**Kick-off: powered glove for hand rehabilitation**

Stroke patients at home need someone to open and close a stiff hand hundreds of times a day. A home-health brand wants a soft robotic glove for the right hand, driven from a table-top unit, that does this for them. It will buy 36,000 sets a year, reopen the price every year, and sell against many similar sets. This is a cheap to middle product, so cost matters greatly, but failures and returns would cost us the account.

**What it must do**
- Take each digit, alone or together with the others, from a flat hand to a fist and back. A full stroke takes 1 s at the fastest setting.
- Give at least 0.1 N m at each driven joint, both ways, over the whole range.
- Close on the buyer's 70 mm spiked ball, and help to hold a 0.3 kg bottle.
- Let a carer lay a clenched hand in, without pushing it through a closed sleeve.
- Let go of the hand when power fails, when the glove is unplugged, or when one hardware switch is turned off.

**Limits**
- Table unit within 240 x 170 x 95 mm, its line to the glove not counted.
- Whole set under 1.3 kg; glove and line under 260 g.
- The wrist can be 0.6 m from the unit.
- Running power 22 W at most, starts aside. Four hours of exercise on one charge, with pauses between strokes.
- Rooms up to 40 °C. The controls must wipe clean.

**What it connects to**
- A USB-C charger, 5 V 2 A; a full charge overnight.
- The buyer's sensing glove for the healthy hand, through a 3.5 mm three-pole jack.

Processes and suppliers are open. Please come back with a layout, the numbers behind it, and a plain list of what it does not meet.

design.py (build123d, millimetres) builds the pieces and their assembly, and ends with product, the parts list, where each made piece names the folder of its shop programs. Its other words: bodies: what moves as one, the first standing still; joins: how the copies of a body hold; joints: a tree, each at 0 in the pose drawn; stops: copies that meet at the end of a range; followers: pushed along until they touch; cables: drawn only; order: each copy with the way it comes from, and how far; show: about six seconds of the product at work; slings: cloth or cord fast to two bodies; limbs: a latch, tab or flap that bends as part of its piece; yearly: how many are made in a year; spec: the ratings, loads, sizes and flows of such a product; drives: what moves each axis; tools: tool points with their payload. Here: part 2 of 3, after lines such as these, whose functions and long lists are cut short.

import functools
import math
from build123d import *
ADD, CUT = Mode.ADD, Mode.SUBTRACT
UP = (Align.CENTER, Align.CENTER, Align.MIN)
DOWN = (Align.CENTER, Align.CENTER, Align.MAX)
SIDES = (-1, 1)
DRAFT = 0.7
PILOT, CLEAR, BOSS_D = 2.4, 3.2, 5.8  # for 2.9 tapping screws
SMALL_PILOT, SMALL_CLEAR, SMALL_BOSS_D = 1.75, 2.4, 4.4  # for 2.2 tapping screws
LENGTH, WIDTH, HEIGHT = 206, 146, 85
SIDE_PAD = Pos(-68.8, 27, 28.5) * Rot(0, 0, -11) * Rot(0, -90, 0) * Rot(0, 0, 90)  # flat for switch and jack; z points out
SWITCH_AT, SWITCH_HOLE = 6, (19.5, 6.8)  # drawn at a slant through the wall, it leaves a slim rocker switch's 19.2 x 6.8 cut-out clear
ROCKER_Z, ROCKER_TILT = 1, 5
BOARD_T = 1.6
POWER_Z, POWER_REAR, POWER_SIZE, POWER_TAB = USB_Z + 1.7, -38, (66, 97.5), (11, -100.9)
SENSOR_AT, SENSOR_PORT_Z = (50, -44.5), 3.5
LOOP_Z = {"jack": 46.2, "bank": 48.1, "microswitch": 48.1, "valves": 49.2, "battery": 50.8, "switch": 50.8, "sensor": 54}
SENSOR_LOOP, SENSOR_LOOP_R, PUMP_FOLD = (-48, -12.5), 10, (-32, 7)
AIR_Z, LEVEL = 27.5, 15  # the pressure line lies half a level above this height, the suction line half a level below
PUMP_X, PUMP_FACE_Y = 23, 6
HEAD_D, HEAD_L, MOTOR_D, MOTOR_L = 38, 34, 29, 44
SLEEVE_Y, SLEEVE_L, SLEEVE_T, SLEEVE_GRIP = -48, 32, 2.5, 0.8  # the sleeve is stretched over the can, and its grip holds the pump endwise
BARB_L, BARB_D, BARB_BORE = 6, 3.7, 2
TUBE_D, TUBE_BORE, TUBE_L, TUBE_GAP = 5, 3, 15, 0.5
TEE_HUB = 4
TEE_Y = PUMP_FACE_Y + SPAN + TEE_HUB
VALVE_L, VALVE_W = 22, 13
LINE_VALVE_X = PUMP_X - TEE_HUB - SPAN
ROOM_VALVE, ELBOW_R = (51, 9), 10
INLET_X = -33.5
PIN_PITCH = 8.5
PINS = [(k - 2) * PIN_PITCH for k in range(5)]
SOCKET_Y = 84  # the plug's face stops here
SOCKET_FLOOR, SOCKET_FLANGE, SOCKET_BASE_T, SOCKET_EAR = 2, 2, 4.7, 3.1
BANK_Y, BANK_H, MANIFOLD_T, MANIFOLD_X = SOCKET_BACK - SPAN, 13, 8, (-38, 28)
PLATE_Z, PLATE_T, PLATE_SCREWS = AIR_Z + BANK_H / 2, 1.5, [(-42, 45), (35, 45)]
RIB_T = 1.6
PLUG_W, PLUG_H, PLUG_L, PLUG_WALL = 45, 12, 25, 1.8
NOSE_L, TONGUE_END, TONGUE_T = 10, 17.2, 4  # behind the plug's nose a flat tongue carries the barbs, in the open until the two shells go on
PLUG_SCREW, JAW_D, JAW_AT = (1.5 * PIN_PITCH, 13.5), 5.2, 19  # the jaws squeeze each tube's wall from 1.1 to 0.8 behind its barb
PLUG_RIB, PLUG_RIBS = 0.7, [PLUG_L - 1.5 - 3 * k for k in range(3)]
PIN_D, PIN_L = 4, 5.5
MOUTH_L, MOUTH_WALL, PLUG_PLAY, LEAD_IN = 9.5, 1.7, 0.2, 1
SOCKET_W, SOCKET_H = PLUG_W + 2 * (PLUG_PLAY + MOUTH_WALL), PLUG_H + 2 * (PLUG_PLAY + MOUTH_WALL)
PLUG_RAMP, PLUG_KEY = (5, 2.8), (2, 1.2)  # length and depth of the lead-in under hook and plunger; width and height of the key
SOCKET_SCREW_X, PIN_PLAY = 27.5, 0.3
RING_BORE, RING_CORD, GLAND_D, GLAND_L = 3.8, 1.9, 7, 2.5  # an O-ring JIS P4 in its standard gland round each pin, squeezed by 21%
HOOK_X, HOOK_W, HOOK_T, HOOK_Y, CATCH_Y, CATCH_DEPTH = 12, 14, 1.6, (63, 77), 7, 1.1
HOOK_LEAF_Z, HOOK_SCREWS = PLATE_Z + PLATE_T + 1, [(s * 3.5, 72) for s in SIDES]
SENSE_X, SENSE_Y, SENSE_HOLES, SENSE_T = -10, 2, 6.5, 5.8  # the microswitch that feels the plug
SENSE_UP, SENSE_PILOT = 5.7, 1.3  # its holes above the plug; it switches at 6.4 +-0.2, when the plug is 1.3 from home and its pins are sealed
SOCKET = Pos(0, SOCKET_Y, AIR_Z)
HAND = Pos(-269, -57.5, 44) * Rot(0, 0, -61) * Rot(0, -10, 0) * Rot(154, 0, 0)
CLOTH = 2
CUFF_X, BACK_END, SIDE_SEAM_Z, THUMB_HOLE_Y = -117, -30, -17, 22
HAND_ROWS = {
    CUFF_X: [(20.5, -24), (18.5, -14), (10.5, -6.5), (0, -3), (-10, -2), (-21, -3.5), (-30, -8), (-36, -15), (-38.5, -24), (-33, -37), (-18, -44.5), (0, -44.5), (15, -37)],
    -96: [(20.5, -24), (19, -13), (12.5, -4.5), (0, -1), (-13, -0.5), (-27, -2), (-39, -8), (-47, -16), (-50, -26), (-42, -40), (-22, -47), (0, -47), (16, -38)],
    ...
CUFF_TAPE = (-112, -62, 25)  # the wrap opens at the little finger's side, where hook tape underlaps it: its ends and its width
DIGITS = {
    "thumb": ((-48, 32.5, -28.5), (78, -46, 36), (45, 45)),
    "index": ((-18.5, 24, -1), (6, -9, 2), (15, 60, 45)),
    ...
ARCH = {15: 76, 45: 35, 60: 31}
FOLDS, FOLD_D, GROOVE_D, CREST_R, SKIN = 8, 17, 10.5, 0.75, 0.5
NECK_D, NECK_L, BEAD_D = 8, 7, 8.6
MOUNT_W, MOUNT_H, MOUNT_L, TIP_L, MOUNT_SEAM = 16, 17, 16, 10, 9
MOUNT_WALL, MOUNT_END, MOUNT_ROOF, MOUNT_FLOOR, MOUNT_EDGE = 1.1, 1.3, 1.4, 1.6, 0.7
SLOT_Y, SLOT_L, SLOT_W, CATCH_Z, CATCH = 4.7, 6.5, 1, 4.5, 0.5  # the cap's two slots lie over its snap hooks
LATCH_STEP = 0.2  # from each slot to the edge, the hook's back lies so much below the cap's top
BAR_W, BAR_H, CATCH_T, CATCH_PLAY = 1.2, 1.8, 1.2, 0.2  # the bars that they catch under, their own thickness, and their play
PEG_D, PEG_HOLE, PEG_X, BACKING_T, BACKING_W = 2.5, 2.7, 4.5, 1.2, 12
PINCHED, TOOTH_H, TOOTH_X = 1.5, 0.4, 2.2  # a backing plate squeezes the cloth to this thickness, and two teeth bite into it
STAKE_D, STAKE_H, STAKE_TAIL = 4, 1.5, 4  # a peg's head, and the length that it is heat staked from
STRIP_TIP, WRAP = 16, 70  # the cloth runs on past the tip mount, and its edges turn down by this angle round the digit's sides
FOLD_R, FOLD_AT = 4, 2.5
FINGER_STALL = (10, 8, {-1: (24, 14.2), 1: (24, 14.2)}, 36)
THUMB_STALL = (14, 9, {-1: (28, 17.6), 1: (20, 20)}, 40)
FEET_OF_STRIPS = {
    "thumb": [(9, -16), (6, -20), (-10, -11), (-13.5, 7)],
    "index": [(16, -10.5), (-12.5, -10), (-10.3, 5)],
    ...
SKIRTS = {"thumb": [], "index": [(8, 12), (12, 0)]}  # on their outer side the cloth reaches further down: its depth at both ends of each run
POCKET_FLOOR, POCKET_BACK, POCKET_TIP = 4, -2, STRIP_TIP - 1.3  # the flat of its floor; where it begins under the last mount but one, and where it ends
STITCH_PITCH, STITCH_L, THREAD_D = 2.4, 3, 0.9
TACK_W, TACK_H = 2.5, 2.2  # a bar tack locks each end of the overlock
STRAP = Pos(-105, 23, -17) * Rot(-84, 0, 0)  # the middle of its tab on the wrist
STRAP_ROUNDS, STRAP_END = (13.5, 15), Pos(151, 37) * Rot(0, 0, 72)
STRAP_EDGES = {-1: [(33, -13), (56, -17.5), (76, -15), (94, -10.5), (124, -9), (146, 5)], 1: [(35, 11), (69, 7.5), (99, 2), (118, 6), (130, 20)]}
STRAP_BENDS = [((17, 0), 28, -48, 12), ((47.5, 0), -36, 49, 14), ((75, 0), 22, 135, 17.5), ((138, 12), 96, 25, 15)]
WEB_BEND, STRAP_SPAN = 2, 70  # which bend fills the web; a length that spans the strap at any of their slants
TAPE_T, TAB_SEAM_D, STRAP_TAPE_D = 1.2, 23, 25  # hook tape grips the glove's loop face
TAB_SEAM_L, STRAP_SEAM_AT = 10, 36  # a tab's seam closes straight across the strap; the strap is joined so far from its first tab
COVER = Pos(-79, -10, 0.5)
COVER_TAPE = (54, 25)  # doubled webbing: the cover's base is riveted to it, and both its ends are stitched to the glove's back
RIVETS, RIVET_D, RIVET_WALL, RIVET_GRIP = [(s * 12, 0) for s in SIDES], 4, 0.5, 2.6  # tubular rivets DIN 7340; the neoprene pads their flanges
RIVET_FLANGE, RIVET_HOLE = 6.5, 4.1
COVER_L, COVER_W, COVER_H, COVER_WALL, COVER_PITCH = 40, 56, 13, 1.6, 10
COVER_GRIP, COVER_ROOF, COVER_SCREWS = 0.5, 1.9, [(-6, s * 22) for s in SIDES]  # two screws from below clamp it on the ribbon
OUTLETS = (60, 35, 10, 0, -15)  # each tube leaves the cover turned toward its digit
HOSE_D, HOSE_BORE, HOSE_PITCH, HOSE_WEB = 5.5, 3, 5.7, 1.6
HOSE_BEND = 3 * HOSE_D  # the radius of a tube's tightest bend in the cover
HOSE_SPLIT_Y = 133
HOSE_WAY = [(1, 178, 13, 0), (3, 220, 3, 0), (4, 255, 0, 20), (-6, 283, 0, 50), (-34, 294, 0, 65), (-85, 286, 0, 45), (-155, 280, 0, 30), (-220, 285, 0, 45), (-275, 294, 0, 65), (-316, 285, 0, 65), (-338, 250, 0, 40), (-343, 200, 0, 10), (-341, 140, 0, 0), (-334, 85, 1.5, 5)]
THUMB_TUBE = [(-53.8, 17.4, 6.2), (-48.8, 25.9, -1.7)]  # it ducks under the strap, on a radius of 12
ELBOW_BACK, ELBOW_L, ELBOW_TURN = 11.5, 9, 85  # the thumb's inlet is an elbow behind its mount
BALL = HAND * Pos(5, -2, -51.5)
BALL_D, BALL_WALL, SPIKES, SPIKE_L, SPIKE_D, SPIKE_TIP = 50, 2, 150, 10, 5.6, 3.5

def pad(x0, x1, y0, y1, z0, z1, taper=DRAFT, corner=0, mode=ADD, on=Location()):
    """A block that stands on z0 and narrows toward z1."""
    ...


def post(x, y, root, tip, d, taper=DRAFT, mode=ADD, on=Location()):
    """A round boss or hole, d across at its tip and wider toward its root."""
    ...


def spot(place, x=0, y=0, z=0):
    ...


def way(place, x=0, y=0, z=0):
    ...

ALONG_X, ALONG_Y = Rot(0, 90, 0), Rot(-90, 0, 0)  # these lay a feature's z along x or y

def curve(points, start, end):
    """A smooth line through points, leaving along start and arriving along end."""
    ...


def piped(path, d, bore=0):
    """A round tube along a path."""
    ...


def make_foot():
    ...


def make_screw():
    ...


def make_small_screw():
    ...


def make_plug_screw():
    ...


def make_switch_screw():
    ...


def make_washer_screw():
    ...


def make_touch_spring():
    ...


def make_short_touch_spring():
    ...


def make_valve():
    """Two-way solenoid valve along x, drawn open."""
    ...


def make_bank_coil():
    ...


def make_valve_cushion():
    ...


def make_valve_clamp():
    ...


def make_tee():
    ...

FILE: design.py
def make_tube():
    with BuildPart() as tube:
        Cylinder(TUBE_D / 2, TUBE_L, align=UP)
        Hole(TUBE_BORE / 2)
    return tube.part


def make_elbow_tube():
    x, y = ROOM_VALVE
    with BuildLine() as path:
        FilletPolyline((PUMP_X + TEE_HUB + TUBE_GAP, TEE_Y), (x, TEE_Y), (x, y + TUBE_GAP), radius=ELBOW_R)
    return piped(path.wire(), TUBE_D, TUBE_BORE)


def make_tee_tube():
    """A silicone tee; its arms bend round to the fill and suction valves, its stem feeds the bank."""
    start, turn = LINE_VALVE_X - VALVE_L - TUBE_GAP, INLET_X + LEVEL / 2
    stem = BANK_Y - MANIFOLD_T - TUBE_GAP - TEE_Y
    with BuildLine(Plane.XZ) as path:
        Line((start, LEVEL / 2), (turn, LEVEL / 2))
        ThreePointArc((turn, LEVEL / 2), (INLET_X, 0), (turn, -LEVEL / 2))
        Line((turn, -LEVEL / 2), (start, -LEVEL / 2))
    with BuildPart() as tee:
        add(piped(path.wire(), TUBE_D + 0.8))
        post(INLET_X, 0, 0, stem, TUBE_D, taper=0, on=ALONG_Y)
        add(piped(path.wire(), TUBE_BORE + 0.2), mode=CUT)
        post(INLET_X, 0, 0, stem, TUBE_BORE - 0.1, taper=0, mode=CUT, on=ALONG_Y)
    return tee.part


def make_sensor_tube():
    """Its loop lies over those of the leads, and lets the top lie beside the base."""
    x, y = MANIFOLD_X[1] + TUBE_GAP, BANK_Y - MANIFOLD_T / 2
    end = Vector(SENSOR_AT[0], SENSOR_AT[1] + 5.5 + TUBE_GAP, POWER_Z + BOARD_T + SENSOR_PORT_Z)
    (turn, middle), z, right = SENSOR_LOOP, LOOP_Z["sensor"], SENSOR_AT[0] - SENSOR_LOOP_R - 2
    out, back = middle + SENSOR_LOOP_R, middle - SENSOR_LOOP_R
    with BuildLine() as path:
        Line((x, y, AIR_Z), (x + 6, y, AIR_Z))
        add(curve([(x + 6, y, AIR_Z), (47, 51, 30), (56, 36, 39), (59, 18, 48), (53, 2.5, 52.5), (right, out, z)], (1, 0, 0), (-1, 0, 0)))
        Line((right, out, z), (turn, out, z))
        ThreePointArc((turn, out, z), (turn - SENSOR_LOOP_R, middle, z), (turn, back, z))
        Line((turn, back, z), (right, back, z))
        add(curve([(right, back, z), end + (0, 6, 0)], (1, 0, 0), (0, -1, 0)))
        Line(end + (0, 6, 0), end)
    return piped(path.wire(), 4, 2)


def plate_outline():
    """Corners and their radii: an arm over the coils, and a tongue that stops the socket and holds its lip down."""
    (left, y), (right, _) = PLATE_SCREWS
    end = SOCKET_Y - SOCKET_FLOOR - SOCKET_FLANGE - 0.1
    return [(left - 5, y - 6, 4), (right + 5, y - 6, 4), (right + 5, y + 6, 4), (20, y + 6, 2), (20, end, 1), (-20, end, 1), (-20, y + 6, 2), (left - 5, y + 6, 4)]


def rounded_polygon(corners):
    with BuildSketch() as outline:
        Polygon([c[:2] for c in corners], align=None)
        for x, y, radius in corners:
            if radius:
                fillet(outline.vertices().sort_by_distance((x, y, 0))[0], radius)
    return outline.sketch


def make_valve_plate():
    with BuildPart() as plate:
        extrude(rounded_polygon(plate_outline()), PLATE_T, dir=(0, 0, 1))
        with Locations(PLATE_SCREWS):
            Hole(CLEAR / 2)
        with Locations([(HOOK_X + x, y) for x, y in HOOK_SCREWS]):
            Hole(SMALL_CLEAR / 2)
    return plate.part


def make_hook():
    """A leaf whose tooth drops into the plug's groove. With the O-rings, about 25 N push the plug in or pull it out; the air pushes with 6."""
    (rear, root), base, tooth = HOOK_Y, PLATE_Z + PLATE_T, SOCKET_Y + CATCH_Y
    leaf, tip = HOOK_LEAF_Z, AIR_Z + PLUG_H / 2 - CATCH_DEPTH + 0.05
    with BuildPart() as latch:
        with BuildSketch(Plane.YZ):
            Polygon((rear, base), (root - 0.2, base), (root, leaf), (tooth - 1.5, leaf), (tooth - 1.28, tip + 1.05), (tooth - 0.62, tip), (tooth + 0.2, tip), (tooth + 1.4, tip + 1.2), (tooth + 1.5, leaf), (tooth + 1.45, leaf + HOOK_T), (rear, leaf + HOOK_T), align=None)
        extrude(amount=HOOK_W / 2, both=True)
        for x, y in HOOK_SCREWS:
            post(x, y, leaf, base + 5.6, SMALL_BOSS_D + 0.2)
            post(x, y, base + 6, leaf, SMALL_PILOT - 0.1, taper=0.55, mode=CUT)
            post(x, y, base, leaf, SMALL_PILOT - 0.1, taper=8, mode=CUT)  # lead-in
    return latch.part


# Socket and plug are built along z, which points out of the housing; y points down.
def mouth_room():
    w, h = PLUG_W / 2 + PLUG_PLAY, PLUG_H / 2 + PLUG_PLAY
    with BuildPart() as room:
        pad(-w, w, -h, h, 0, MOUTH_L + 1, taper=-0.6, corner=1)
        pad(-w, w, -h, h, MOUTH_L - LEAD_IN, MOUTH_L + 0.1, taper=-40, corner=1)
        for x, half, side in ((HOOK_X, HOOK_W / 2 + 0.5, -1), (SENSE_X, 6.8, -1), (0, PLUG_KEY[0] / 2 + 0.4, 1)):  # slots for hook, microswitch and key
            pad(x - half, x + half, side * SOCKET_H, 0, 0, MOUTH_L + 1, taper=-0.6)
    return room.part


def make_socket_lid():
    w, h, back = SOCKET_W / 2, SOCKET_H / 2, -SOCKET_FLOOR
    sense_y = -PLUG_H / 2 - SENSE_UP
    with BuildPart() as lid:
        pad(-w, w, -h, h, back, MOUTH_L, taper=0.6, corner=1.5)
        pad(-SOCKET_SCREW_X - 2.5, SOCKET_SCREW_X + 2.5, -2.5, 2.5, back, SOCKET_EAR, corner=2.4)
        add(mouth_room(), mode=CUT)
        pad(SENSE_X - 6, SENSE_X + 6, sense_y - 2.1, -h + 1, back, 0, corner=1)
        for x in PINS:
            post(x, 0, 0, back, PIN_D + PIN_PLAY, taper=12, mode=CUT)
        for s in SIDES:
            post(SENSE_X + s * SENSE_HOLES / 2, sense_y, 0, SENSE_Y, 3.6)
            post(SENSE_X + s * SENSE_HOLES / 2, sense_y, SENSE_Y + 1, back, SENSE_PILOT - 0.1, taper=0.55, mode=CUT)
            post(s * SOCKET_SCREW_X, 0, SOCKET_EAR + 1, back, SMALL_PILOT - 0.1, taper=0.55, mode=CUT)
    return lid.part


def make_o_ring():
    with BuildPart() as ring:
        Torus((RING_BORE + RING_CORD) / 2, RING_CORD / 2)
    return ring.part


def socket_bores():
    with BuildPart() as bores:
        for x in PINS:
            post(x, 0, 0, -GLAND_L, GLAND_D, taper=0)
            post(x, 0, 0, SOCKET_FLOOR - PIN_L - 0.1, PIN_D + PIN_PLAY)
            post(x, 0, SOCKET_FLOOR - PIN_L - 0.1, SOCKET_FLOOR - PIN_L - 0.5, BARB_BORE - 0.5, taper=74)
            post(x, 0, 0, -SOCKET_BASE_T - BARB_L, BARB_BORE - 0.4)
    return bores.part


def make_socket_base():
    under_plate = -BANK_H / 2 + 0.1
    with BuildPart() as base:
        pad(-SOCKET_W / 2, SOCKET_W / 2, -SOCKET_H / 2, SOCKET_H / 2, 0, -SOCKET_FLANGE, corner=1.5)
        pad(-SOCKET_SCREW_X - 2.5, SOCKET_SCREW_X + 2.5, -2.5, 2.5, 0, -SOCKET_FLANGE, corner=2.4)
        pad(-15, 15, under_plate, under_plate + 1.6, 0, 0.4 - SOCKET_BASE_T)  # lip
        for x in PINS:
            post(x, 0, -SOCKET_FLANGE, -SOCKET_BASE_T, GLAND_D + 0.2, taper=24)
            post(x, 0, -SOCKET_BASE_T, -SOCKET_BASE_T - BARB_L, BARB_D - 0.3, taper=0)
            post(x, 0, -SOCKET_BASE_T, -SOCKET_BASE_T - TUBE_GAP, BARB_D - 0.3, taper=45)
            post(x, 0, 2.5 - SOCKET_BASE_T - BARB_L, -SOCKET_BASE_T - BARB_L, BARB_D - 0.3, taper=6)  # barb
        add(socket_bores(), mode=CUT)
        with Locations([(s * SOCKET_SCREW_X, 0) for s in SIDES]):
            Hole(SMALL_CLEAR / 2)
    return base.part


def plug_bores(side):
    """The five air ways, cored from the pins (side -1) and from the barbs (side 1)."""
    with BuildPart() as bores:
        for x in PINS:
            post(x, 0, TONGUE_END + BARB_L if side > 0 else -PIN_L, NOSE_L + 1, BARB_BORE - 0.45, taper=0.55)
    return bores.part


def plug_pockets():
    """The nose is cored from below, deepest between its air ways."""
    w, h = PLUG_W / 2 - PLUG_WALL, PLUG_H / 2
    with BuildPart() as pockets:
        for s in SIDES:
            pad(s * TONGUE_T / 2, s * w, PLUG_WALL - NOSE_L, -PLUG_WALL - 0.4, h + 0.1, TONGUE_T / 2, corner=0.6, on=ALONG_Y)
            for x in PINS[2:]:
                pad(s * (x + TONGUE_T / 2 + 0.1), s * min(x + PIN_PITCH - TONGUE_T / 2 - 0.1, w - 0.1), PLUG_WALL + 0.1 - NOSE_L, -PLUG_WALL - 0.5, TONGUE_T / 2, -h / 2 + 0.2, corner=0.6, on=ALONG_Y)
    return pockets.part


def plug_outside():
    w, h = PLUG_W / 2, PLUG_H / 2
    with BuildPart() as plug:
        with BuildSketch():
            Polygon((-w, 0), (-w + 0.1, -h), (w - 0.1, -h), (w, 0), (w - 0.1, h), (-w + 0.1, h), align=None)
        extrude(amount=NOSE_L)
        chamfer(plug.edges().filter_by(Axis.Z).filter_by(lambda e: abs(e.center().Y) > 1), 0.9)
        chamfer(plug.edges().filter_by(Axis.X).group_by(Axis.Z)[0].sort_by(Axis.Y)[-1], LEAD_IN)
        with BuildSketch(Plane.YZ):  # lead-in under hook and plunger
            Polygon((-h, 0), (-h + PLUG_RAMP[1], 0), (-h, PLUG_RAMP[0]), align=None)
        extrude(amount=w, both=True, mode=CUT)
        with BuildSketch(Plane.XZ):  # and at both sides
            for s in SIDES:
                Polygon([(s * (w - LEAD_IN), 0), (s * w, 0), (s * w, 1.5 * LEAD_IN)][::s], align=None)
        extrude(amount=h, both=True, mode=CUT)
        pad(-PLUG_KEY[0] / 2, PLUG_KEY[0] / 2, -MOUTH_L + 1, -1.5 * LEAD_IN, h - 1, h + PLUG_KEY[1], taper=2, corner=0.9, on=ALONG_Y)  # it won't go in upside down
        with BuildSketch(Plane.YZ.offset(HOOK_X)):  # the hook's groove
            Polygon((-h - 0.1, CATCH_Y - 1.41), (-h + CATCH_DEPTH, CATCH_Y - 0.66), (-h + CATCH_DEPTH, CATCH_Y + 0.4), (-h - 0.1, CATCH_Y + 1.6), align=None)
        extrude(amount=HOOK_W / 2 + 0.5, both=True, mode=CUT)
        for x in PINS:
            post(x, 0, 0, -PIN_L, PIN_D, taper=0)
        chamfer(plug.edges().group_by(Axis.Z)[0], 0.4)
        add(plug_pockets(), mode=CUT)
        for s in SIDES:  # draft on the nose's back
            pad(-PLUG_W, PLUG_W, -PLUG_L, -NOSE_L, 0, s * PLUG_H, taper=-DRAFT, mode=CUT, on=ALONG_Y)
        for s in SIDES:  # the tongue
            pad(PLUG_WALL + 0.2 - w, w - PLUG_WALL - 0.2, -TONGUE_END, 1 - NOSE_L, 0, s * TONGUE_T / 2, on=ALONG_Y)
        for s in SIDES:  # the shells' bosses pass through the tongue, and take the pull
            post(s * PLUG_SCREW[0], -PLUG_SCREW[1], -TONGUE_T / 2, TONGUE_T / 2, SMALL_BOSS_D + 0.2, mode=CUT, on=ALONG_Y)
        add([Pos(x, 0, TONGUE_END) * turned([(0, -1), (0, BARB_L), *hose_barb(-1, BARB_L)]) for x in PINS])
    return plug.part


def make_plug():
    with BuildPart() as plug:
        add(plug_outside())
        add([plug_bores(side) for side in SIDES], mode=CUT)
    return plug.part


def plug_shell_room():
    w, roof, (x, y) = PLUG_W / 2 - PLUG_WALL, PLUG_H / 2 - PLUG_WALL, PLUG_SCREW
    with BuildPart() as room:
        pad(-w, w, NOSE_L + RIB_T, PLUG_L - RIB_T, 0, roof)
        pad(-w, w, NOSE_L - 1, y, 0, TONGUE_T / 2)
        pad(-PLUG_W, PLUG_W, JAW_AT - RIB_T / 2, JAW_AT + RIB_T / 2, roof, 0, mode=CUT)  # the jaw; the rear wall is a second one
        for u in PINS:
            post(u, 0, JAW_AT - 1, PLUG_L + 1, JAW_D, taper=0, on=ALONG_Y)
            post(u, 0, PLUG_L + 0.1, PLUG_L - 0.5, JAW_D, taper=40, on=ALONG_Y)
        for s in SIDES:
            post(s * x, y, roof, 0, SMALL_BOSS_D, mode=CUT)
        post(-x, y, roof, TONGUE_T / 2, SMALL_BOSS_D + 2.4, mode=CUT)
        post(x, y, 0, roof + 0.5, SMALL_PILOT - 0.1, taper=0.55)
    return room.part


def make_plug_shell():
    """One of two like halves that clamp the hose on the plug's barbs; y runs along the hose, and z = 0 is their seam."""
    w, h, (x, y) = PLUG_W / 2, PLUG_H / 2, PLUG_SCREW
    with BuildPart() as shell:
        pad(-w, w, NOSE_L, PLUG_L, 0, h)
        chamfer(shell.edges().filter_by(Axis.Y).group_by(Axis.Z)[-1], 0.9)
        for at in PLUG_RIBS:  # grip ribs
            pad(-w - PLUG_RIB, w + PLUG_RIB, at - 0.9, at + 0.9, 0, h + PLUG_RIB, corner=0.6)
        add(plug_shell_room(), mode=CUT)
        post(-x, y, h + 1, h - 2, 4.6, mode=CUT)  # the screw's head lies sunk, inside the housing's opening
        post(-x, y, h, 0, SMALL_CLEAR, taper=0.55, mode=CUT)
    return shell.part


# ================================================================ fingers; a mount stands on z = 0, with x toward the tip
def next_mount(bend, length):
    """From one mount to the next, over a bellows."""
    drop = ARCH[bend] - MOUNT_SEAM
    return Pos(MOUNT_L / 2, 0, -drop) * Rot(0, bend, 0) * Pos(length / 2, 0, drop)


def mounts_of(digit):
    """A digit's mounts on the hand, from its root to its tip."""
    at, (spread, roll, pitch), bends = DIGITS[digit]
    places = [Pos(*at) * Rot(0, 0, spread) * Rot(roll, 0, 0) * Rot(0, pitch, 0)]
    for k, bend in enumerate(bends):
        places.append(places[-1] * next_mount(bend, TIP_L if k == len(bends) - 1 else MOUNT_L))
    return places


def along_bellows(bend, s):
    """The section s along a bellows' centre line, with z along it; the necks run on straight. The arch's crown lies at the origin, and its chord along x."""
    radius = ARCH[bend]
    arc = min(max(s, 0), radius * math.radians(bend))
    return Pos(0, 0, -radius) * Rot(0, math.degrees(arc / radius) - bend / 2, 0) * Pos(s - arc, 0, radius) * ALONG_X


def bellows_rings(bend, inset=0):
    """Places and radii along a bellows, from the end of one neck to the end of the other; an inset gives its inside."""
    pitch, outer, inner = ARCH[bend] * math.radians(bend) / FOLDS, FOLD_D / 2 - CREST_R, GROOVE_D / 2 + CREST_R - SKIN
    wrap = math.atan2(pitch / 2, inner - outer) - math.acos((2 * CREST_R - SKIN) / math.hypot(pitch / 2, outer - inner))
    rim = lambda centre, radius, steps: [(abs(radius) * math.sin(k * wrap), centre + radius * math.cos(k * wrap)) for k in steps]
    crest, groove = rim(outer, CREST_R - inset, (-1, -0.5, 0, 0.5, 1)), rim(inner, SKIN - CREST_R - inset, (-1, -0.35, 0.35, 1))
    r, flank = NECK_D / 2 - inset, math.atan2(outer - NECK_D / 2, pitch / 2 - CREST_R)
    neck = [(-NECK_L, r), *([] if inset else [(-3.2, r), (-2.6, BEAD_D / 2), (-MOUNT_END - 0.5, BEAD_D / 2), (-MOUNT_END - 0.1, r)]), (inset * math.tan(flank / 2), r)]
    stations = [neck, *([crest, groove] * FOLDS)[:-1], [(-z, radius) for z, radius in neck[::-1]]]
    return [(along_bellows(bend, k * pitch / 2) * Pos(0, 0, z), radius) for k, rings in enumerate(stations) for z, radius in rings]


def bellows_form(bend, inset=0):
    with BuildPart() as form:
        for place, radius in bellows_rings(bend, inset):
            with BuildSketch(Plane(place)):
                Circle(radius)
        loft(ruled=True)
    return form.part


def bellows(bend):
    """Each is blown to the arch in which its joint rests, half closed; suction straightens it, and pressure curls it further."""
    with BuildPart() as folds:
        add(bellows_form(bend))
        add(bellows_form(bend, SKIN), mode=CUT)
    return folds.part


def make_bellows_15():
    return bellows(15)


def make_bellows_45():
    return bellows(45)


def make_bellows_60():
    return bellows(60)


def neck_seats(length, through):
    """The round seats in a mount's end walls; a tip mount is shut at its front."""
    with BuildPart() as seats:
        post(-MOUNT_SEAM, 0, -length, length if through else 0, NECK_D, taper=0, on=ALONG_X)
    return seats.part


def base_room(length):
    x, y = length / 2 - MOUNT_END, MOUNT_W / 2 - MOUNT_WALL
    with BuildPart() as room:
        pad(-x, x, -y, y, MOUNT_SEAM, MOUNT_FLOOR, taper=1, mode=ADD)
        for s in SIDES:  # two ribs; a window in each leaves the bar that a hook of the cap catches under
            pad(-length, length, s * (SLOT_Y - 0.1 - BAR_W), s * (SLOT_Y - 0.1), CATCH_Z + BAR_H, MOUNT_FLOOR, taper=-DRAFT, mode=CUT)
    return room.part


def base_windows(length):
    with BuildPart() as windows:
        for s in SIDES:
            pad(*hook_span(length), s * (SLOT_Y - 0.2 - BAR_W), s * SLOT_Y, 0, CATCH_Z)
    return windows.part


def peg_places(length):
    return [s * PEG_X for s in SIDES] if length == MOUNT_L else [0]


def mount_base(length):
    with BuildPart() as base:
        pad(-length / 2, length / 2, -MOUNT_W / 2, MOUNT_W / 2, MOUNT_SEAM, 0, taper=1, corner=0.8)
        add([base_room(length), base_windows(length), neck_seats(length, length == MOUNT_L)], mode=CUT)
        with Locations([(x, 0) for x in peg_places(length)]):
            Hole(PEG_HOLE / 2)
    return base.part


def hook_span(length):
    """Where a cap's slots begin and end."""
    return (-SLOT_L / 2, SLOT_L / 2) if length == MOUNT_L else (-3.3, 1)


def cap_slots(length):
    with BuildPart() as slots:
        for s in SIDES:
            pad(*hook_span(length), s * (SLOT_Y - SLOT_W), s * SLOT_Y, CATCH_Z - CATCH_PLAY, MOUNT_H + 1, taper=-0.6)
    return slots.part


def cap_room(length):
    x, y = length / 2 - MOUNT_END, MOUNT_W / 2 - MOUNT_WALL
    with BuildPart() as room:
        pad(-x, x, -y, y, MOUNT_SEAM, MOUNT_H - MOUNT_ROOF, taper=1.5)
    return room.part


def mount_cap(length):
    x0, x1 = hook_span(length)
    with BuildPart() as cap:
        pad(-length / 2, length / 2, -MOUNT_W / 2, MOUNT_W / 2, MOUNT_SEAM, MOUNT_H, taper=1.5)
        fillet(cap.edges() - cap.edges().group_by(Axis.Z)[0], MOUNT_EDGE)
        for s in SIDES:
            pad(x0 - 0.2, x1 + 0.2, s * (SLOT_Y - SLOT_W / 2), s * MOUNT_W / 2, MOUNT_H - LATCH_STEP, MOUNT_H + 1, taper=-5, mode=CUT)
        add([cap_room(length), neck_seats(length, length == MOUNT_L)], mode=CUT)
        for s in SIDES:  # snap hooks
            pad(x0 + 0.6, x1 - 0.6, s * (SLOT_Y - 0.3), s * (SLOT_Y + CATCH_T), MOUNT_H - MOUNT_ROOF, CATCH_Z - 0.6, taper=0.6)
        with BuildSketch(Plane.YZ.offset(x0 + 0.8)):
            nose, back, top, tip = SLOT_Y - 0.1 - CATCH, SLOT_Y + CATCH_T - 0.15, CATCH_Z - CATCH_PLAY, MOUNT_FLOOR + 0.3
            for s in SIDES:
                catch = [(nose, top), (nose, top - 0.6), (SLOT_Y + 0.1, tip), (back - 0.05, tip), (back, top)]
                Polygon([(s * y, z) for y, z in catch][::s], align=None)
        extrude(amount=x1 - x0 - 1.6)
        add(cap_slots(length), mode=CUT)
    return cap.part


def backing_plate(length, staked=True):
    """It lies sunk in the cloth, rounded toward the skin; its pegs pass through cloth and mount, and are heat staked inside the mount."""
    with BuildPart() as plate:
        pad(1 - length / 2, length / 2 - 1, -BACKING_W / 2, BACKING_W / 2, -PINCHED, -PINCHED - BACKING_T, taper=2, corner=2.5)
        fillet(plate.edges().group_by(Axis.Z)[0], 0.8)
        for s in SIDES:
            pad(s * (TOOTH_X - 0.5), s * (TOOTH_X + 0.5), 1.5 - BACKING_W / 2, BACKING_W / 2 - 1.5, -PINCHED, TOOTH_H - PINCHED, taper=30)
        for x in peg_places(length):
            if staked:
                post(x, 0, -PINCHED, MOUNT_FLOOR, PEG_D)
                post(x, 0, MOUNT_FLOOR, MOUNT_FLOOR + STAKE_H, STAKE_D, taper=0)
            else:
                post(x, 0, -PINCHED, MOUNT_FLOOR + STAKE_TAIL, PEG_D - 2 * STAKE_TAIL * math.tan(math.radians(DRAFT)))
        chamfer(plate.edges().group_by(Axis.Z)[-1], 0.2)
    return plate.part


def make_mount_base():
    return mount_base(MOUNT_L)


def make_tip_base():
    return mount_base(TIP_L)


def make_mount_cap():
    return mount_cap(MOUNT_L)


def make_tip_cap():
    return mount_cap(TIP_L)


def make_backing_plate():
    return backing_plate(MOUNT_L)


def make_tip_backing_plate():
    return backing_plate(TIP_L)


# A neck seals where it is stretched over its spigot's land; the mount's seat holds it by its bead
SPIGOT_R, SPIGOT_END, SPIGOT_BORE = NECK_D / 2 - SKIN + 0.18, MOUNT_L / 2 + 0.5, 4.6
LAND_R, LAND_END, LAND_RAMP = NECK_D / 2 - SKIN + 0.4, 4.6, 1.2  # the land lies between collar and bead, and a cone leads up to it
COLLAR_R, COLLAR = BEAD_D / 2 - 0.1, MOUNT_L / 2 - NECK_L
INLET_D, INLET_BORE = 4, [(SPIGOT_BORE / 2, SPIGOT_END), (SPIGOT_BORE / 2 - 0.1, COLLAR), (0.8, 0), (0.77, -NECK_L)]
LEG_R, LEG_W, LEG_END = (3.3, 5.3), 2.4, MOUNT_END - MOUNT_L / 2 + 0.3  # a finger's inlet has a leg above and below its hose
ELBOW = Pos(0, 0, -ELBOW_BACK) * ALONG_X  # z runs along the barb of the thumb's inlet
ELBOW_BORE, ELBOW_D = 1.55, 5


def turned(profile):
    with BuildPart() as part:
        with BuildSketch(Plane.XZ):
            Polygon(profile, align=None)
        revolve(axis=Axis.Z)
    return part.part


def spigot(s=1):
    land = [(LAND_R, s * COLLAR), (LAND_R - 0.04, s * LAND_END), (SPIGOT_R - 0.04, s * (LAND_END + LAND_RAMP))]
    return [(COLLAR_R, s * COLLAR), *land, (SPIGOT_R - 0.06, s * (SPIGOT_END - 0.7)), (SPIGOT_R - 0.4, s * SPIGOT_END)]


def make_link():
    r = SPIGOT_BORE / 2
    return turned([(r, SPIGOT_END), (r - 0.1, COLLAR), (r, -SPIGOT_END)] + spigot(-1)[::-1] + spigot())


def hose_barb(shoulder, tip):
    """Its tip is smaller than the hose's bore, and a cone leads up to its ridge."""
    r, (nose, ridge) = INLET_D / 2, (tip + math.copysign(run, shoulder - tip) for run in (0.6, 2.5))
    return [(HOSE_BORE / 2 - 0.05, tip), (r - 0.2, nose), (r, ridge), (r - 0.2, ridge), (r - 0.2, shoulder)]


def make_inlet():
    """Its two legs stand against the mount's rear wall, and take the air's thrust and the hose's pull."""
    with BuildPart() as inlet:
        add(turned(INLET_BORE + hose_barb(-COLLAR, -NECK_L) + [(COLLAR_R, -COLLAR)] + spigot()))
        for s in SIDES:
            for half in SIDES:
                pad(s * LEG_R[0], s * LEG_R[1], 0.2 - COLLAR, -LEG_END, 0, half * LEG_W / 2, on=ALONG_Y)
    return inlet.part


def elbow_bores():
    """The way through the spigot, and the way through the barb that meets it."""
    stem = turned([(0, SPIGOT_END), (0, -ELBOW_BACK - 1.2), (1.3, -ELBOW_BACK - 1.2), (SPIGOT_BORE / 2, COLLAR), (SPIGOT_BORE / 2 + 0.1, SPIGOT_END)])
    with BuildPart() as branch:
        post(0, 0, ELBOW_L, 0, ELBOW_BORE, taper=0.15, on=ELBOW)
    return stem, branch.part


def make_thumb_inlet():
    """Its stem lies in the mount's rear seat."""
    r, seat, heel = NECK_D / 2 - 0.05, MOUNT_END - MOUNT_L / 2, -ELBOW_BACK - ELBOW_D / 2
    stem = [(0, heel), (ELBOW_D / 2, heel), (ELBOW_D / 2 + 0.3, -MOUNT_L / 2 - 0.5), (r, -MOUNT_L / 2), (r, seat + 0.1), (COLLAR_R, seat + 0.1), (COLLAR_R, seat + 1), (r - 0.6, seat + 1.5), (r - 0.4, 0), (COLLAR_R, 0)]
    with BuildPart() as inlet:
        add(turned(stem + spigot() + [(0, SPIGOT_END)]))
        post(0, 0, 0, ELBOW_L - BARB_L, ELBOW_D - 0.6, taper=0, on=ELBOW)
        add(ELBOW * turned([(0, 0), (0, ELBOW_L), *hose_barb(0, ELBOW_L)]))
        add(elbow_bores(), mode=CUT)
    return inlet.part


def make_end_plug():
    r = SPIGOT_BORE / 2
    return turned([(0, -0.2), (COLLAR_R, -0.2)] + spigot() + [(r, SPIGOT_END), (r - 0.1, COLLAR + 0.3), (0, COLLAR + 0.3)])

# ================================================================ cloth
@functools.cache
def strap_pattern():
    first, last = STRAP_ROUNDS
    with BuildSketch() as pattern:
        with BuildLine():
            for s in SIDES:
                add(curve([(0, s * first), *STRAP_EDGES[s], spot(STRAP_END, 0, s * last)], (1, 0), way(STRAP_END, x=1)))
            ThreePointArc((0, first), (-first, 0), (0, -first))
            ThreePointArc(spot(STRAP_END, 0, -last), spot(STRAP_END, last), spot(STRAP_END, 0, last))
        make_face()
    return pattern.face()


def strap_line(k, share):
    """A line across the flat pattern, along y, so far through bend k."""
    at, slant, angle, radius = STRAP_BENDS[k]
    return Pos(*at) * Rot(0, 0, slant) * Pos(share * radius * math.radians(abs(angle)), 0)


def strap_span(line):
    """Where a line meets the two edges of the flat pattern."""
    cut = strap_pattern().intersect(line * Edge.make_line((0, -STRAP_SPAN / 2), (0, STRAP_SPAN / 2))).edges()[0]
    return sorted(spot(line.inverse(), *end).Y for end in cut.vertices())


def strap_worn(k, share=1):
    """It takes the flat pattern, so far through bend k, to its place on the hand."""
    _, _, angle, radius = STRAP_BENDS[k]
    axis = Pos(0, 0, -CLOTH / 2 - math.copysign(radius, angle))
    return (strap_worn(k - 1) if k else Location()) * strap_line(k, 0) * axis * Rot(0, share * angle, 0) * axis.inverse() * strap_line(k, share).inverse()


def make_strap():
    """One band, cut flat; its face lies on z = 0 at its first tab."""
    with BuildSketch() as flats:
        add(strap_pattern())
        for k, (_, _, angle, radius) in enumerate(STRAP_BENDS):
            with Locations(strap_line(k, 0.5)):
                Rectangle(radius * math.radians(abs(angle)), STRAP_SPAN, mode=CUT)
    first, *others = flats.faces().sort_by_distance((0, 0, 0))
    with BuildPart() as strap:
        extrude(first, CLOTH, dir=(0, 0, -1))
        for k, flat in enumerate(others):
            for share in (n / 6 for n in range(7)):
                right, left = strap_span(strap_line(k, share))
                with BuildSketch(Plane(strap_worn(k, share) * strap_line(k, share) * Pos(0, right) * ALONG_X)):
                    Rectangle(CLOTH, left - right, align=Align.MIN)
            loft()
            extrude(strap_worn(k) * flat, CLOTH, dir=way(strap_worn(k), z=-1))
    return strap.part


def cloth_fold(width, angle, radius):
    with BuildPart() as fold:
        with BuildSketch(Plane(Pos(0, 0, -CLOTH / 2) * ALONG_X)):
            Rectangle(CLOTH, width)
        revolve(axis=Axis((0, 0, -radius), (0, 1, 0)), revolution_arc=angle)
    return fold.part


def stall_of(digit):
    return THUMB_STALL if digit == "thumb" else FINGER_STALL


def half_tan(angle):
    return math.tan(math.radians(angle / 2))


@functools.cache
def strip_runs(digit):
    """The straight runs of a digit's cloth, from the middle of its root mount to its tip: place, length, and the folds behind and ahead.
    The cloth runs taut from mount to mount, under the arch of each bellows."""
    corners, lead = [], 0
    for bend in DIGITS[digit][2]:
        r, half = ARCH[bend] - MOUNT_SEAM, math.radians(bend / 2)
        reach = r * math.tan(half) if bend == min(ARCH) else FOLD_AT
        chord = [] if bend == min(ARCH) else [2 * (r * math.sin(half) - reach * math.cos(half))]
        corners += [(length, bend / (1 + len(chord))) for length in (lead + MOUNT_L / 2 + reach, *chord)]
        lead = reach + MOUNT_L / 2
    runs, at, behind = [], Location(), 0
    for length, ahead in (*corners, (FOLD_AT + TIP_L / 2 + STRIP_TIP, 0)):
        length -= FOLD_R * (half_tan(behind) + half_tan(ahead))
        runs.append((at, length, behind, ahead))
        at, behind = at * Pos(length, 0, -FOLD_R) * Rot(0, ahead, 0) * Pos(0, 0, FOLD_R), ahead
    return runs


def on_cloth(digit, girth):
    """A place on a strip's outside, so far round from its middle line; y runs along the cloth, and z out of it."""
    crown, radius = stall_of(digit)[:2]
    flat = min(max(girth, -crown / 2), crown / 2)
    return Pos(0, flat, -radius) * Rot(-math.degrees((girth - flat) / (radius - CLOTH / 2)), 0, 0) * Pos(0, 0, radius)


def half_girth(digit):
    crown, radius = stall_of(digit)[:2]
    return crown / 2 + math.radians(WRAP) * (radius - CLOTH / 2)


def run_ends(digit, k, girth, skirt=0):
    """Where run k begins and ends, so far round and so far down its skirt. Its darts close as the digit bends, and its tip is round."""
    (_, length, behind, ahead), (crown, _, tip, _) = strip_runs(digit)[k], stall_of(digit)
    depth = -spot(on_cloth(digit, half_girth(digit)), 0, skirt, -CLOTH).Z - FOLD_R
    dart = lambda fold: (depth * half_tan(fold) + 0.1) * max(abs(girth) - crown / 2, 0) / (half_girth(digit) - crown / 2)
    long, wide = tip[1 if girth > 0 else -1]
    return dart(behind) if k else FEET_OF_STRIPS[digit][-1][0], length - (dart(ahead) if ahead else long * (1 - math.sqrt(1 - (girth / wide) ** 2)))


def side_girths(digit, side, steps=6):
    crown = stall_of(digit)[0]
    return [side * (crown / 2 + (half_girth(digit) - crown / 2) * n / steps) for n in range(steps + 1)]


def wrapped_sides(digit, k):
    return SIDES if k else (1,) if digit in SKIRTS else ()


def run_pegs(digit, k):
    """Where the pegs of a mount pass through run k."""
    mounts = mounts_of(digit)
    pegs = [spot((mounts[0] * strip_runs(digit)[k][0]).inverse() * mount, x) for mount in mounts for x in peg_places(TIP_L if mount is mounts[-1] else MOUNT_L)]
    return [peg.X for peg in pegs if abs(peg.Z) < 0.01]


def crown_outline(digit, k):
    """The flat middle of run k."""
    (_, length, _, ahead), half = strip_runs(digit)[k], stall_of(digit)[0] / 2
    left, right = ((run_ends(digit, k, side * half)[1], side * half) for side in (1, -1))
    with BuildSketch() as crown:
        with BuildLine():
            Polyline(left, *(((0, half), (0, -half)) if k else FEET_OF_STRIPS[digit][::-1]), right, close=bool(ahead))
            if not ahead:
                ThreePointArc(right, (length, 0), left)
        make_face()
        for x in run_pegs(digit, k):
            with Locations((x, 0)):
                Circle(PEG_HOLE / 2, mode=CUT)
    return crown.sketch


def skirt_hem(digit, k):
    """The lower edge of the skirt that hangs from run k; y = 0 is the edge of the run."""
    girth, (rear, front) = half_girth(digit), SKIRTS[digit][k]
    with BuildLine() as hem:
        SagittaArc((run_ends(digit, k, girth, rear)[0], rear), (run_ends(digit, k, girth, front)[1], front), -abs(rear - front) / 6)
    return hem.edge()


def skirt_outline(digit, k):
    hem, (rear, front) = skirt_hem(digit, k), run_ends(digit, k, half_girth(digit))
    with BuildSketch() as skirt:
        with BuildLine():
            add(hem)
            Polyline(hem @ 0, (rear, 0), (front, 0), *([hem @ 1] if SKIRTS[digit][k][1] else []))
        make_face()
    return skirt.sketch


def digit_strip(digit):
    """One flat-cut piece of cloth from the glove's back to the fingertip; its root mount stands on the origin."""
    with BuildPart() as strip:
        for k, (at, length, _, ahead) in enumerate(strip_runs(digit)):
            extrude(at * crown_outline(digit, k), CLOTH, dir=way(at, z=-1))
            for side in wrapped_sides(digit, k):
                for girth in side_girths(digit, side):
                    rear, front = run_ends(digit, k, girth)
                    with BuildSketch(Plane(at * on_cloth(digit, girth) * Pos(rear, 0) * Rot(-90, 0, 0))):
                        Rectangle(front - rear, CLOTH, align=Align.MIN)
                loft()
            if k < len(SKIRTS.get(digit, ())):
                edge = at * on_cloth(digit, half_girth(digit))
                extrude(edge * skirt_outline(digit, k), CLOTH, dir=way(edge, z=-1))
            if ahead:
                add(at * Pos(length, 0) * cloth_fold(stall_of(digit)[0], ahead, FOLD_R))
    return strip.part


def make_thumb_strip():
    return digit_strip("thumb")


def make_index_strip():
    return digit_strip("index")


def make_finger_strip():
    return digit_strip("middle")


def make_ring_strip():
    return digit_strip("ring")


def make_little_strip():
    return digit_strip("little")


def strap_end():
    """The middle of the strap's round tab on the palm."""
    return strap_worn(len(STRAP_BENDS) - 1) * STRAP_END


def make_tab_seam():
    """It follows the tab's round end, and closes straight across the strap."""
    r = TAB_SEAM_D / 2
    with BuildLine() as path:
        FilletPolyline((0, r), (TAB_SEAM_L, r), (TAB_SEAM_L, -r), (0, -r), radius=1.5)
        ThreePointArc((0, -r), (-r, 0), (0, r))
    return piped(path.wire(), THREAD_D)


def make_strap_seam():
    line = Pos(STRAP_SEAM_AT, 0)
    with BuildPart() as seam:
        post(0, 0, *strap_span(line), THREAD_D, taper=0, on=strap_worn(0) * line * ALONG_Y)
    return seam.part


def make_strap_tape():
    with BuildPart() as tape:
        Cylinder(STRAP_TAPE_D / 2, TAPE_T, align=DOWN)
    return tape.part


def pocket_place(slant):
    """A pocket under its tip mount: x runs along its floor, and ends at the fingertip."""
    return Pos(POCKET_TIP, 0, -CLOTH) * Rot(0, -slant, 0) * Pos(0, 0, -CLOTH)


def pocket_edge(digit, steps=9):
    """The edge that is sewn to the strip. Round the bend beside the floor: its radius, and each angle with its x; then along the side wall: x, z."""
    (crown, side_r, _, slant), mounts, runs = stall_of(digit), mounts_of(digit), strip_runs(digit)
    hem, slope = spot(on_cloth(digit, half_girth(digit)), z=-CLOTH), math.radians(slant)
    radius, home = hem.Y - POCKET_FLOOR / 2, (mounts[-1] * pocket_place(slant)).inverse()
    bend = []
    for turn in (90 * k / steps for k in range(steps + 1)):
        r = radius - CLOTH * (1 - 0.7 * (turn / 90) ** 2)  # the layer that meets the strip: the inner one at the tip, the outer one at the sides
        beside = max(POCKET_FLOOR / 2 + r * math.sin(math.radians(turn)) - crown / 2, 0)
        drop = side_r - CLOTH - math.sqrt((side_r - CLOTH) ** 2 - beside**2)
        bend.append((turn, (r * math.cos(math.radians(turn)) + CLOTH - radius) / math.tan(slope) - drop / math.sin(slope)))
    under = [spot(home * mounts[0] * run[0], z=hem.Z + 0.4) for run in runs[:-3:-1]] + [spot(home * mounts[-2], POCKET_BACK, 0, hem.Z + 0.4)]
    return radius, bend, [(bend[-1][1], radius), *((p.X, p.Z) for p in under)]


def stall_pocket(digit):
    """One flat piece, rolled into a trough without stretch. Its overlocked edge draws it up to the strip, which curves down across it and shuts its tip."""
    radius, bend, wall = pocket_edge(digit)
    rear = wall[-1][0]
    with BuildPart() as pocket:
        for turn, front in bend:
            with BuildSketch(Plane(Pos(0, POCKET_FLOOR / 2, radius) * Rot(turn - 90, 0, 0))):
                with Locations((rear, radius - CLOTH)):
                    Rectangle(front - rear, CLOTH, align=Align.MIN)
        loft()
        with BuildSketch(Plane.XZ.offset(-radius - POCKET_FLOOR / 2)):
            with BuildLine():
                Polyline(*wall, (rear, radius), close=True)
            make_face()
        extrude(amount=CLOTH, dir=(0, -1, 0))
        mirror(about=Plane.XZ)
        pad(rear, 0, -POCKET_FLOOR / 2, POCKET_FLOOR / 2, 0, CLOTH, taper=0)
    return pocket.part


def make_pocket():
    return stall_pocket("middle")


def make_thumb_pocket():
    return stall_pocket("thumb")


def bar_tack():
    """Close stitches over the edge of strip and pocket, at the pocket's mouth; y points away from the cloth."""
    with BuildPart() as tack:
        pad(-TACK_W / 2, TACK_W / 2, -TACK_W, THREAD_D, -TACK_H, THREAD_D + 0.3, taper=0)
        fillet(tack.edges(), 0.6)
        pad(-TACK_W, TACK_W, -TACK_H, -0.1, -TACK_H, -0.1, taper=0, mode=CUT)
    return tack.part


def stall_seam(digit):
    """The tan stitching along the edge of a stall, round its pocket; the tip mount stands on the origin."""
    mounts, runs, girth = mounts_of(digit), strip_runs(digit), half_girth(digit)
    home, last = mounts[-1].inverse(), len(runs) - 1
    tip, chord, mouth = home * mounts[0] * runs[-1][0], home * mounts[0] * runs[-2][0], home * mounts[-2]
    flanks = [mouth * Pos(POCKET_BACK, 0), mouth * Pos(MOUNT_L / 3, 0), *(chord * Pos(runs[-2][1] * share, 0) for share in (0.2, 0.8)), tip * Pos(2, 0)]
    girths = [girth * math.sin(n * math.pi / 18) / math.sin(math.pi / 3) for n in range(-6, 7)]
    edge = [at * on_cloth(digit, -girth) for at in flanks] + [tip * on_cloth(digit, g) * Pos(run_ends(digit, last, g)[1], 0) for g in girths] + [at * on_cloth(digit, girth) for at in flanks[::-1]]
    path = Edge.make_spline([spot(at, z=THREAD_D / 4) for at in edge])
    count, stitches = int(path.length / STITCH_PITCH), []
    for k in range(1, count):
        at, along = path @ (k / count), path % (k / count)
        up = sum((way(near, z=1) / (1 + (spot(near) - at).length ** 4) for near in edge), Vector())
        stitches.append(Plane(at, x_dir=up.cross(along).normalized(), z_dir=along.cross(up.cross(along)).normalized()).location)
    with BuildPart() as seam:
        add(piped(path, THREAD_D))
        with Locations([place * Rot(0, 0, 18) * Rot(0, 6, 0) * Pos(STITCH_L / 2 - 0.7, 0, 0.05) for place in stitches]):
            Box(STITCH_L, THREAD_D, 0.55)
        with Locations([place * Pos(-0.1, 0, -0.1) for place in stitches]):  # each stitch goes round the edge, into the pocket
            Box(0.5, THREAD_D - 0.2, CLOTH + THREAD_D / 2, align=DOWN)
        with Locations(edge[0] * Rot(0, 0, 180), edge[-1]):
            add(bar_tack())
    return seam.part


def make_overlock():
    return stall_seam("middle")


def make_thumb_overlock():
    return stall_seam("thumb")


@functools.cache
def hand_form(inset=0):
    """The gloved hand from the cuff to the feet of the strips; an inset gives what lies so far under the cloth's face."""
    rows = [[Vector(x, *point) for point in points] for x, points in HAND_ROWS.items()]
    steps = [(b - a).length for a, b in zip(rows[2], rows[2][1:] + rows[2][:1])]
    girths = [sum(steps[:n]) for n in range(len(steps) + 1)]
    with BuildPart() as form:
        for k, row in enumerate(rows):
            points = []
            for n, point in enumerate(row):
                out = (row[(n + 1) % len(row)] - row[n - 1]).cross(Vector(1, 0, 0)).normalized()
                along = rows[min(k + 1, len(rows) - 1)][n] - rows[max(k - 1, 0)][n]
                points.append(tuple(point - out * inset * math.hypot(1, along.dot(out) / along.X))[1:])
            with BuildSketch(Plane.YZ.offset(row[0].X)):
                with BuildLine():
                    add(Edge.make_spline(points, periodic=True, parameters=girths))
                make_face()
        loft()
    return form.part


def glove_skin(outer=0, inner=CLOTH):
    with BuildPart() as skin:
        add(hand_form(outer))
        add(hand_form(inner), mode=CUT)
    return skin.part


def make_glove_back():
    with BuildPart() as back:
        add(glove_skin())
        split(bisect_by=Plane.XY.offset(SIDE_SEAM_Z))
    return back.part


def make_glove_palm():
    """One wrap round the wrist and the heel of the hand, loop face out."""
    with BuildPart() as palm:
        add(glove_skin())
        split(bisect_by=Plane.XY.offset(SIDE_SEAM_Z), keep=Keep.BOTTOM)
        split(bisect_by=Plane.XZ.offset(-THUMB_HOLE_Y))  # the thumb's opening
    return palm.part


def make_cuff_tape():
    rear, front, width = CUFF_TAPE
    with BuildPart() as tape:
        add(glove_skin(CLOTH, CLOTH + TAPE_T))
        pad(rear, front, -WIDTH, -COVER_W / 2, SIDE_SEAM_Z + width / 4, SIDE_SEAM_Z - width / 2, taper=0, mode=Mode.INTERSECT)
    return tape.part


# ================================================================ hose, its cover, and the ball
def outlet(k, side=1):
    """Where tube k passes the cover's front wall, with x along it; the base lies upside down, and takes side -1."""
    return Pos(COVER_L / 2 - COVER_WALL / 2, side * (2 - k) * COVER_PITCH, 0) * Rot(0, 0, side * OUTLETS[k])


def cover_ways(side):
    """The ribbon's way in, and the five tubes' ways out; z = 0 is the cover's seam."""
    with BuildPart() as ways:
        with BuildSketch(Plane.YZ):
            SlotOverall(4 * HOSE_PITCH + HOSE_D + 0.2, HOSE_D - COVER_GRIP)
        extrude(amount=-COVER_L)
        for k in range(5):
            post(0, 0, -7, 7, HOSE_D + 0.2, taper=0, on=outlet(k, side) * ALONG_X)
    return ways.part


def cover_room(is_base):
    x, y, deep = COVER_L / 2 - COVER_WALL, COVER_W / 2 - COVER_WALL, COVER_H / 2 - COVER_WALL
    with BuildPart() as room:
        pad(-x, x, -y, y, 0, deep, taper=2)
        fillet(room.edges().group_by(Axis.Z)[-1].filter_by(Axis.X), 2.4)
        add(cover_ways(-1 if is_base else 1))
        for u, v in COVER_SCREWS:
            post(u, v, COVER_H, 0, 7.4 if is_base else SMALL_BOSS_D + 0.4, mode=CUT)
            if not is_base:
                post(u, v, 0, deep + 0.3, SMALL_PILOT - 0.1, taper=0.55)
    return room.part


def cover_half(is_base):
    with BuildPart() as half:
        pad(-COVER_L / 2, COVER_L / 2, -COVER_W / 2, COVER_W / 2, 0, COVER_H / 2, taper=2)
        fillet(half.edges().group_by(Axis.Z)[-1].filter_by(Axis.X), 4)
        fillet(half.edges().group_by(Axis.Z)[-1].filter_by(Axis.Y), 1)
        add(cover_room(is_base), mode=CUT)
        if is_base:
            for x, y in COVER_SCREWS:  # the heads lie sunk, clear of the hand
                post(x, y, COVER_H, COVER_ROOF, 4.6, mode=CUT)
                post(x, y, COVER_ROOF, 0, SMALL_CLEAR, taper=0, mode=CUT)
            with Locations(RIVETS):
                Hole(RIVET_HOLE / 2)
    return half.part


def make_cover_lid():
    return cover_half(False)


def make_cover_base():
    return cover_half(True)


def make_cover_tape():
    with BuildPart() as tape:
        Box(*COVER_TAPE, TAPE_T, align=DOWN)
        with Locations(RIVETS):
            Hole(RIVET_HOLE / 2)
    return tape.part


def make_cover_rivet():
    """As it is set: its end is rolled over on z = 0."""
    r = RIVET_D / 2
    with BuildPart() as rivet:
        Cylinder(r, RIVET_GRIP, align=DOWN)
        Cylinder(r + 0.8, 2 * RIVET_WALL, align=UP)
        with Locations((0, 0, -RIVET_GRIP)):
            Cylinder(RIVET_FLANGE / 2, RIVET_WALL, align=DOWN)
        Hole(r - RIVET_WALL)
        fillet(rivet.edges().group_by(Axis.Z)[-1], 0.6)
    return rivet.part


COVER_SEAM = COVER * Pos(0, 0, COVER_H / 2)


def ribbon_places():
    """The ribbon's middle line from the plug to the cover, and its sections, each with z along the hose and x across it."""
    end = HAND * COVER_SEAM * Pos(-COVER_L / 2 + 4, 0, 0)
    low = lambda bank: HOSE_D / 2 + 0.8 + 2 * HOSE_PITCH * abs(math.sin(math.radians(bank)))
    end_bank = math.degrees(math.asin(way(end, y=1).Z / math.cos(math.asin(way(end, x=1).Z))))
    points = [Vector(0, HOSE_SPLIT_Y, AIR_Z - 2), *(Vector(x, y, lift + low(bank)) for x, y, lift, bank in HOSE_WAY), spot(end, -14), spot(end)]
    banks = [0, *(row[3] for row in HOSE_WAY), end_bank, end_bank]
    path = curve(points, (0, 1, -0.15), way(end, x=1))
    places = []
    for point, bank in zip(points[:-1], banks):
        along = path % path.param_at_point(point)
        places.append(Plane(point, x_dir=along.cross(Vector(0, 0, 1)), z_dir=along).location * Rot(0, 0, -bank))
    return path, places + [Plane(spot(end), x_dir=way(end, y=1), z_dir=way(end, x=1)).location]


def inlet_place(digit):
    """The shoulder of a digit's inlet, with z out along its barb."""
    root = HAND * mounts_of(digit)[0] * Pos(0, 0, MOUNT_SEAM)
    if digit == "thumb":
        return root * Rot(ELBOW_TURN, 0, 0) * ALONG_X * Rot(0, 0, 180) * ELBOW * Pos(0, 0, ELBOW_L - BARB_L)
    return root * Pos(-COLLAR, 0, 0) * Rot(0, -90, 0)


def finger_tube(k, digit, start):
    """The way of one tube from the ribbon's end, through the cover, to its digit."""
    cover, inlet = HAND * COVER_SEAM, inlet_place(digit)
    wall, arrive = cover * outlet(k), spot(inlet, z=BARB_L + 0.5)
    with BuildLine() as path:
        if digit == "thumb":
            FilletPolyline(start, spot(wall, -(2 * (COVER_PITCH - HOSE_PITCH)) / math.sin(math.radians(OUTLETS[k]))), spot(wall, 1), radius=HOSE_BEND)
        else:
            add(curve([start, spot(wall, 1)], way(cover, x=1), way(wall, x=1)))
        add(curve([spot(wall, 1), *[spot(HAND, *p) for p in THUMB_TUBE if digit == "thumb"], arrive], way(wall, x=1), way(inlet, z=-1)))
        Line(arrive, spot(inlet, z=0.1))
    return path.wire()


def make_hose():
    """Five tubes joined by webs, slit apart at both ends."""
    middle, places = ribbon_places()
    lanes = [(2 - k) * HOSE_PITCH for k in range(5)]
    tails = []
    for k, (digit, lane) in enumerate(zip(DIGITS, lanes)):
        pin = SOCKET * Pos(PINS[4 - k], 0, 0)
        with BuildLine() as to_plug:
            Line(spot(pin, y=TONGUE_END + 0.1), spot(pin, y=PLUG_L))
            add(curve([spot(pin, y=PLUG_L), spot(places[0], lane)], (0, 1, 0), way(places[0], z=1)))
        tails += [piped(path, HOSE_D - 0.1, HOSE_BORE + 0.1) for path in (to_plug.wire(), finger_tube(k, digit, spot(places[-1], lane)))]
    with BuildSketch() as section:
        with Locations([(lane, 0) for lane in lanes]):
            Circle(HOSE_D / 2)
        Rectangle(4 * HOSE_PITCH, HOSE_WEB)
        with Locations([(lane, 0) for lane in lanes]):
            Circle(HOSE_BORE / 2, mode=CUT)
    face, edge = section.face(), curve([spot(place, 2 * HOSE_PITCH) for place in places], middle % 0, middle % 1)
    skins = [Solid.sweep(places[0] * wire, middle, mode=edge).faces().filter_by(GeomType.PLANE, reverse=True) for wire in face.wires()]
    ribbon = Solid(Shell([places[0] * face, places[-1] * face, *(side for skin in skins for side in skin)]))
    with BuildPart() as hose:
        add(ribbon.fuse(*tails, glue=True), clean=False)
    return hose.part


def make_ball():
    """A hollow massage ball; the spikes under the fingertips, on the palm and on the strap are pressed down."""
    home, pads = BALL.inverse() * HAND, []
    for digit in DIGITS:
        pocket, half = home * mounts_of(digit)[-1] * pocket_place(stall_of(digit)[-1]), pocket_edge(digit)[0] + POCKET_FLOOR / 2
        for x in range(-40, -3, 4):
            r = min(half, 2 - 0.4 * x)
            pads += [(spot(pocket, x, 0.7 * y, r - 1 + 0.4 * abs(y)), r + 0.8) for y in (r - half, 0, half - r)]
        last = len(strip_runs(digit)) - 1
        for girth in (g for s in SIDES for g in side_girths(digit, s, 3)):
            rim = home * mounts_of(digit)[0] * strip_runs(digit)[last][0] * on_cloth(digit, girth)
            pads += [(spot(rim, run_ends(digit, last, girth)[1] - x, 0, -CLOTH / 2), 3.5) for x in range(1, 24, 4)]
    pads += [(spot(home, BACK_END - 3, y, -33), 5.5) for y in range(-24, 25, 6)]
    for share, run in ((0.75, 0), *((1, run) for run in range(0, 31, 6))):
        line = strap_line(WEB_BEND, share) * Pos(run, 0)
        pads += [(spot(home * STRAP * strap_worn(WEB_BEND, share) * line, 0, strap_span(line)[0] + y, -3), 5) for y in (2, 7, 12, 17)]
    r = BALL_D / 2
    with BuildPart() as ball:
        Sphere(r)
        spikes = []
        for k in range(SPIKES):
            place = Rot(0, 0, 137.5 * k + 5) * Rot(0, math.degrees(math.acos(1 - (2 * k + 1) / SPIKES)), 0)
            out = way(place, z=1)
            near = [(at, size) for at, size in pads if (out * r - at).length < size + SPIKE_L]
            free = [n for n in range(SPIKE_L, 1, -1) if all((out * (r + m) - at).length > size for at, size in near for m in (n, n / 2))]
            if free:
                spikes.append(place * Pos(0, 0, r) * spike(free[0]))
        add(spikes)
        Sphere(r - BALL_WALL, mode=CUT)
    return ball.part


@functools.cache
def spike(length):
    tip = SPIKE_TIP / 2
    with BuildPart() as cone:
        with BuildSketch(Plane.XZ):
            with BuildLine():
                Polyline((0, length), (0, -1), (SPIKE_D / 2, -1), (tip, length - tip + 0.2))
                RadiusArc((tip, length - tip + 0.2), (0, length), -tip - 0.05)
            make_face()
        revolve(axis=Axis.Z)
    return cone.part


# ================================================================ places of the copies
PLACES = {digit: [HAND * place for place in mounts_of(digit)] for digit in DIGITS}
SPANS = [(digit, k) for digit in DIGITS for k in range(len(DIGITS[digit][2]))]  # each joint; it follows mount k
bend_of = lambda span: DIGITS[span[0]][2][span[1]]
LONG_MOUNTS = [PLACES[digit][k] for digit, k in SPANS]
TIP_MOUNTS = [PLACES[digit][-1] for digit in DIGITS]
FINGERS = ("index", "middle", "ring", "little")
ON_AXIS = Pos(0, 0, MOUNT_SEAM)
FLIP, ABOUT = Rot(180, 0, 0), Rot(0, 0, 180)
LEVELS = [AIR_Z + LEVEL / 2, AIR_Z - LEVEL / 2]
PUMP = Pos(PUMP_X, PUMP_FACE_Y, AIR_Z)
MATE = SOCKET * ALONG_Y
ROCKER = SIDE_PAD * Pos(SWITCH_AT, 0, ROCKER_Z)
PROBE = Pos(PUMP_X, SLEEVE_Y - SLEEVE_L / 2, AIR_Z - MOTOR_D / 2)
PLUG_SHELLS = [SOCKET, SOCKET * Rot(0, 180, 0)]
SENSE = SOCKET * Pos(SENSE_X, SENSE_Y, PLUG_H / 2 + SENSE_UP)


def bellows_places(bend):
    return [PLACES[digit][k] * Pos(MOUNT_L / 2, 0, MOUNT_SEAM) * ALONG_X * along_bellows(bend, 0).inverse() for digit, k in SPANS if bend_of((digit, k)) == bend]


if __name__ == "__main__":
    foot, screw, small_screw, washer_screw = make_foot(), make_screw(), make_small_screw(), make_washer_screw()
    switch_screw, o_ring, cushion, valve_clamp = make_switch_screw(), make_o_ring(), make_valve_cushion(), make_valve_clamp()
    spring, short_spring, valve, coil, tee, tube, elbow = make_touch_spring(), make_short_touch_spring(), make_valve(), make_bank_coil(), make_tee(), make_tube(), make_elbow_tube()
    bellows_15, bellows_45, bellows_60 = make_bellows_15(), make_bellows_45(), make_bellows_60()
    base, cap, plate, tip_base, tip_cap, tip_plate = make_mount_base(), make_mount_cap(), make_backing_plate(), make_tip_base(), make_tip_cap(), make_tip_backing_plate()
    link, inlet, end_plug = make_link(), make_inlet(), make_end_plug()
    pocket, overlock, tab_seam, rivet = make_pocket(), make_overlock(), make_tab_seam(), make_cover_rivet()
    plug_shell, plug_screw = make_plug_shell(), make_plug_screw()
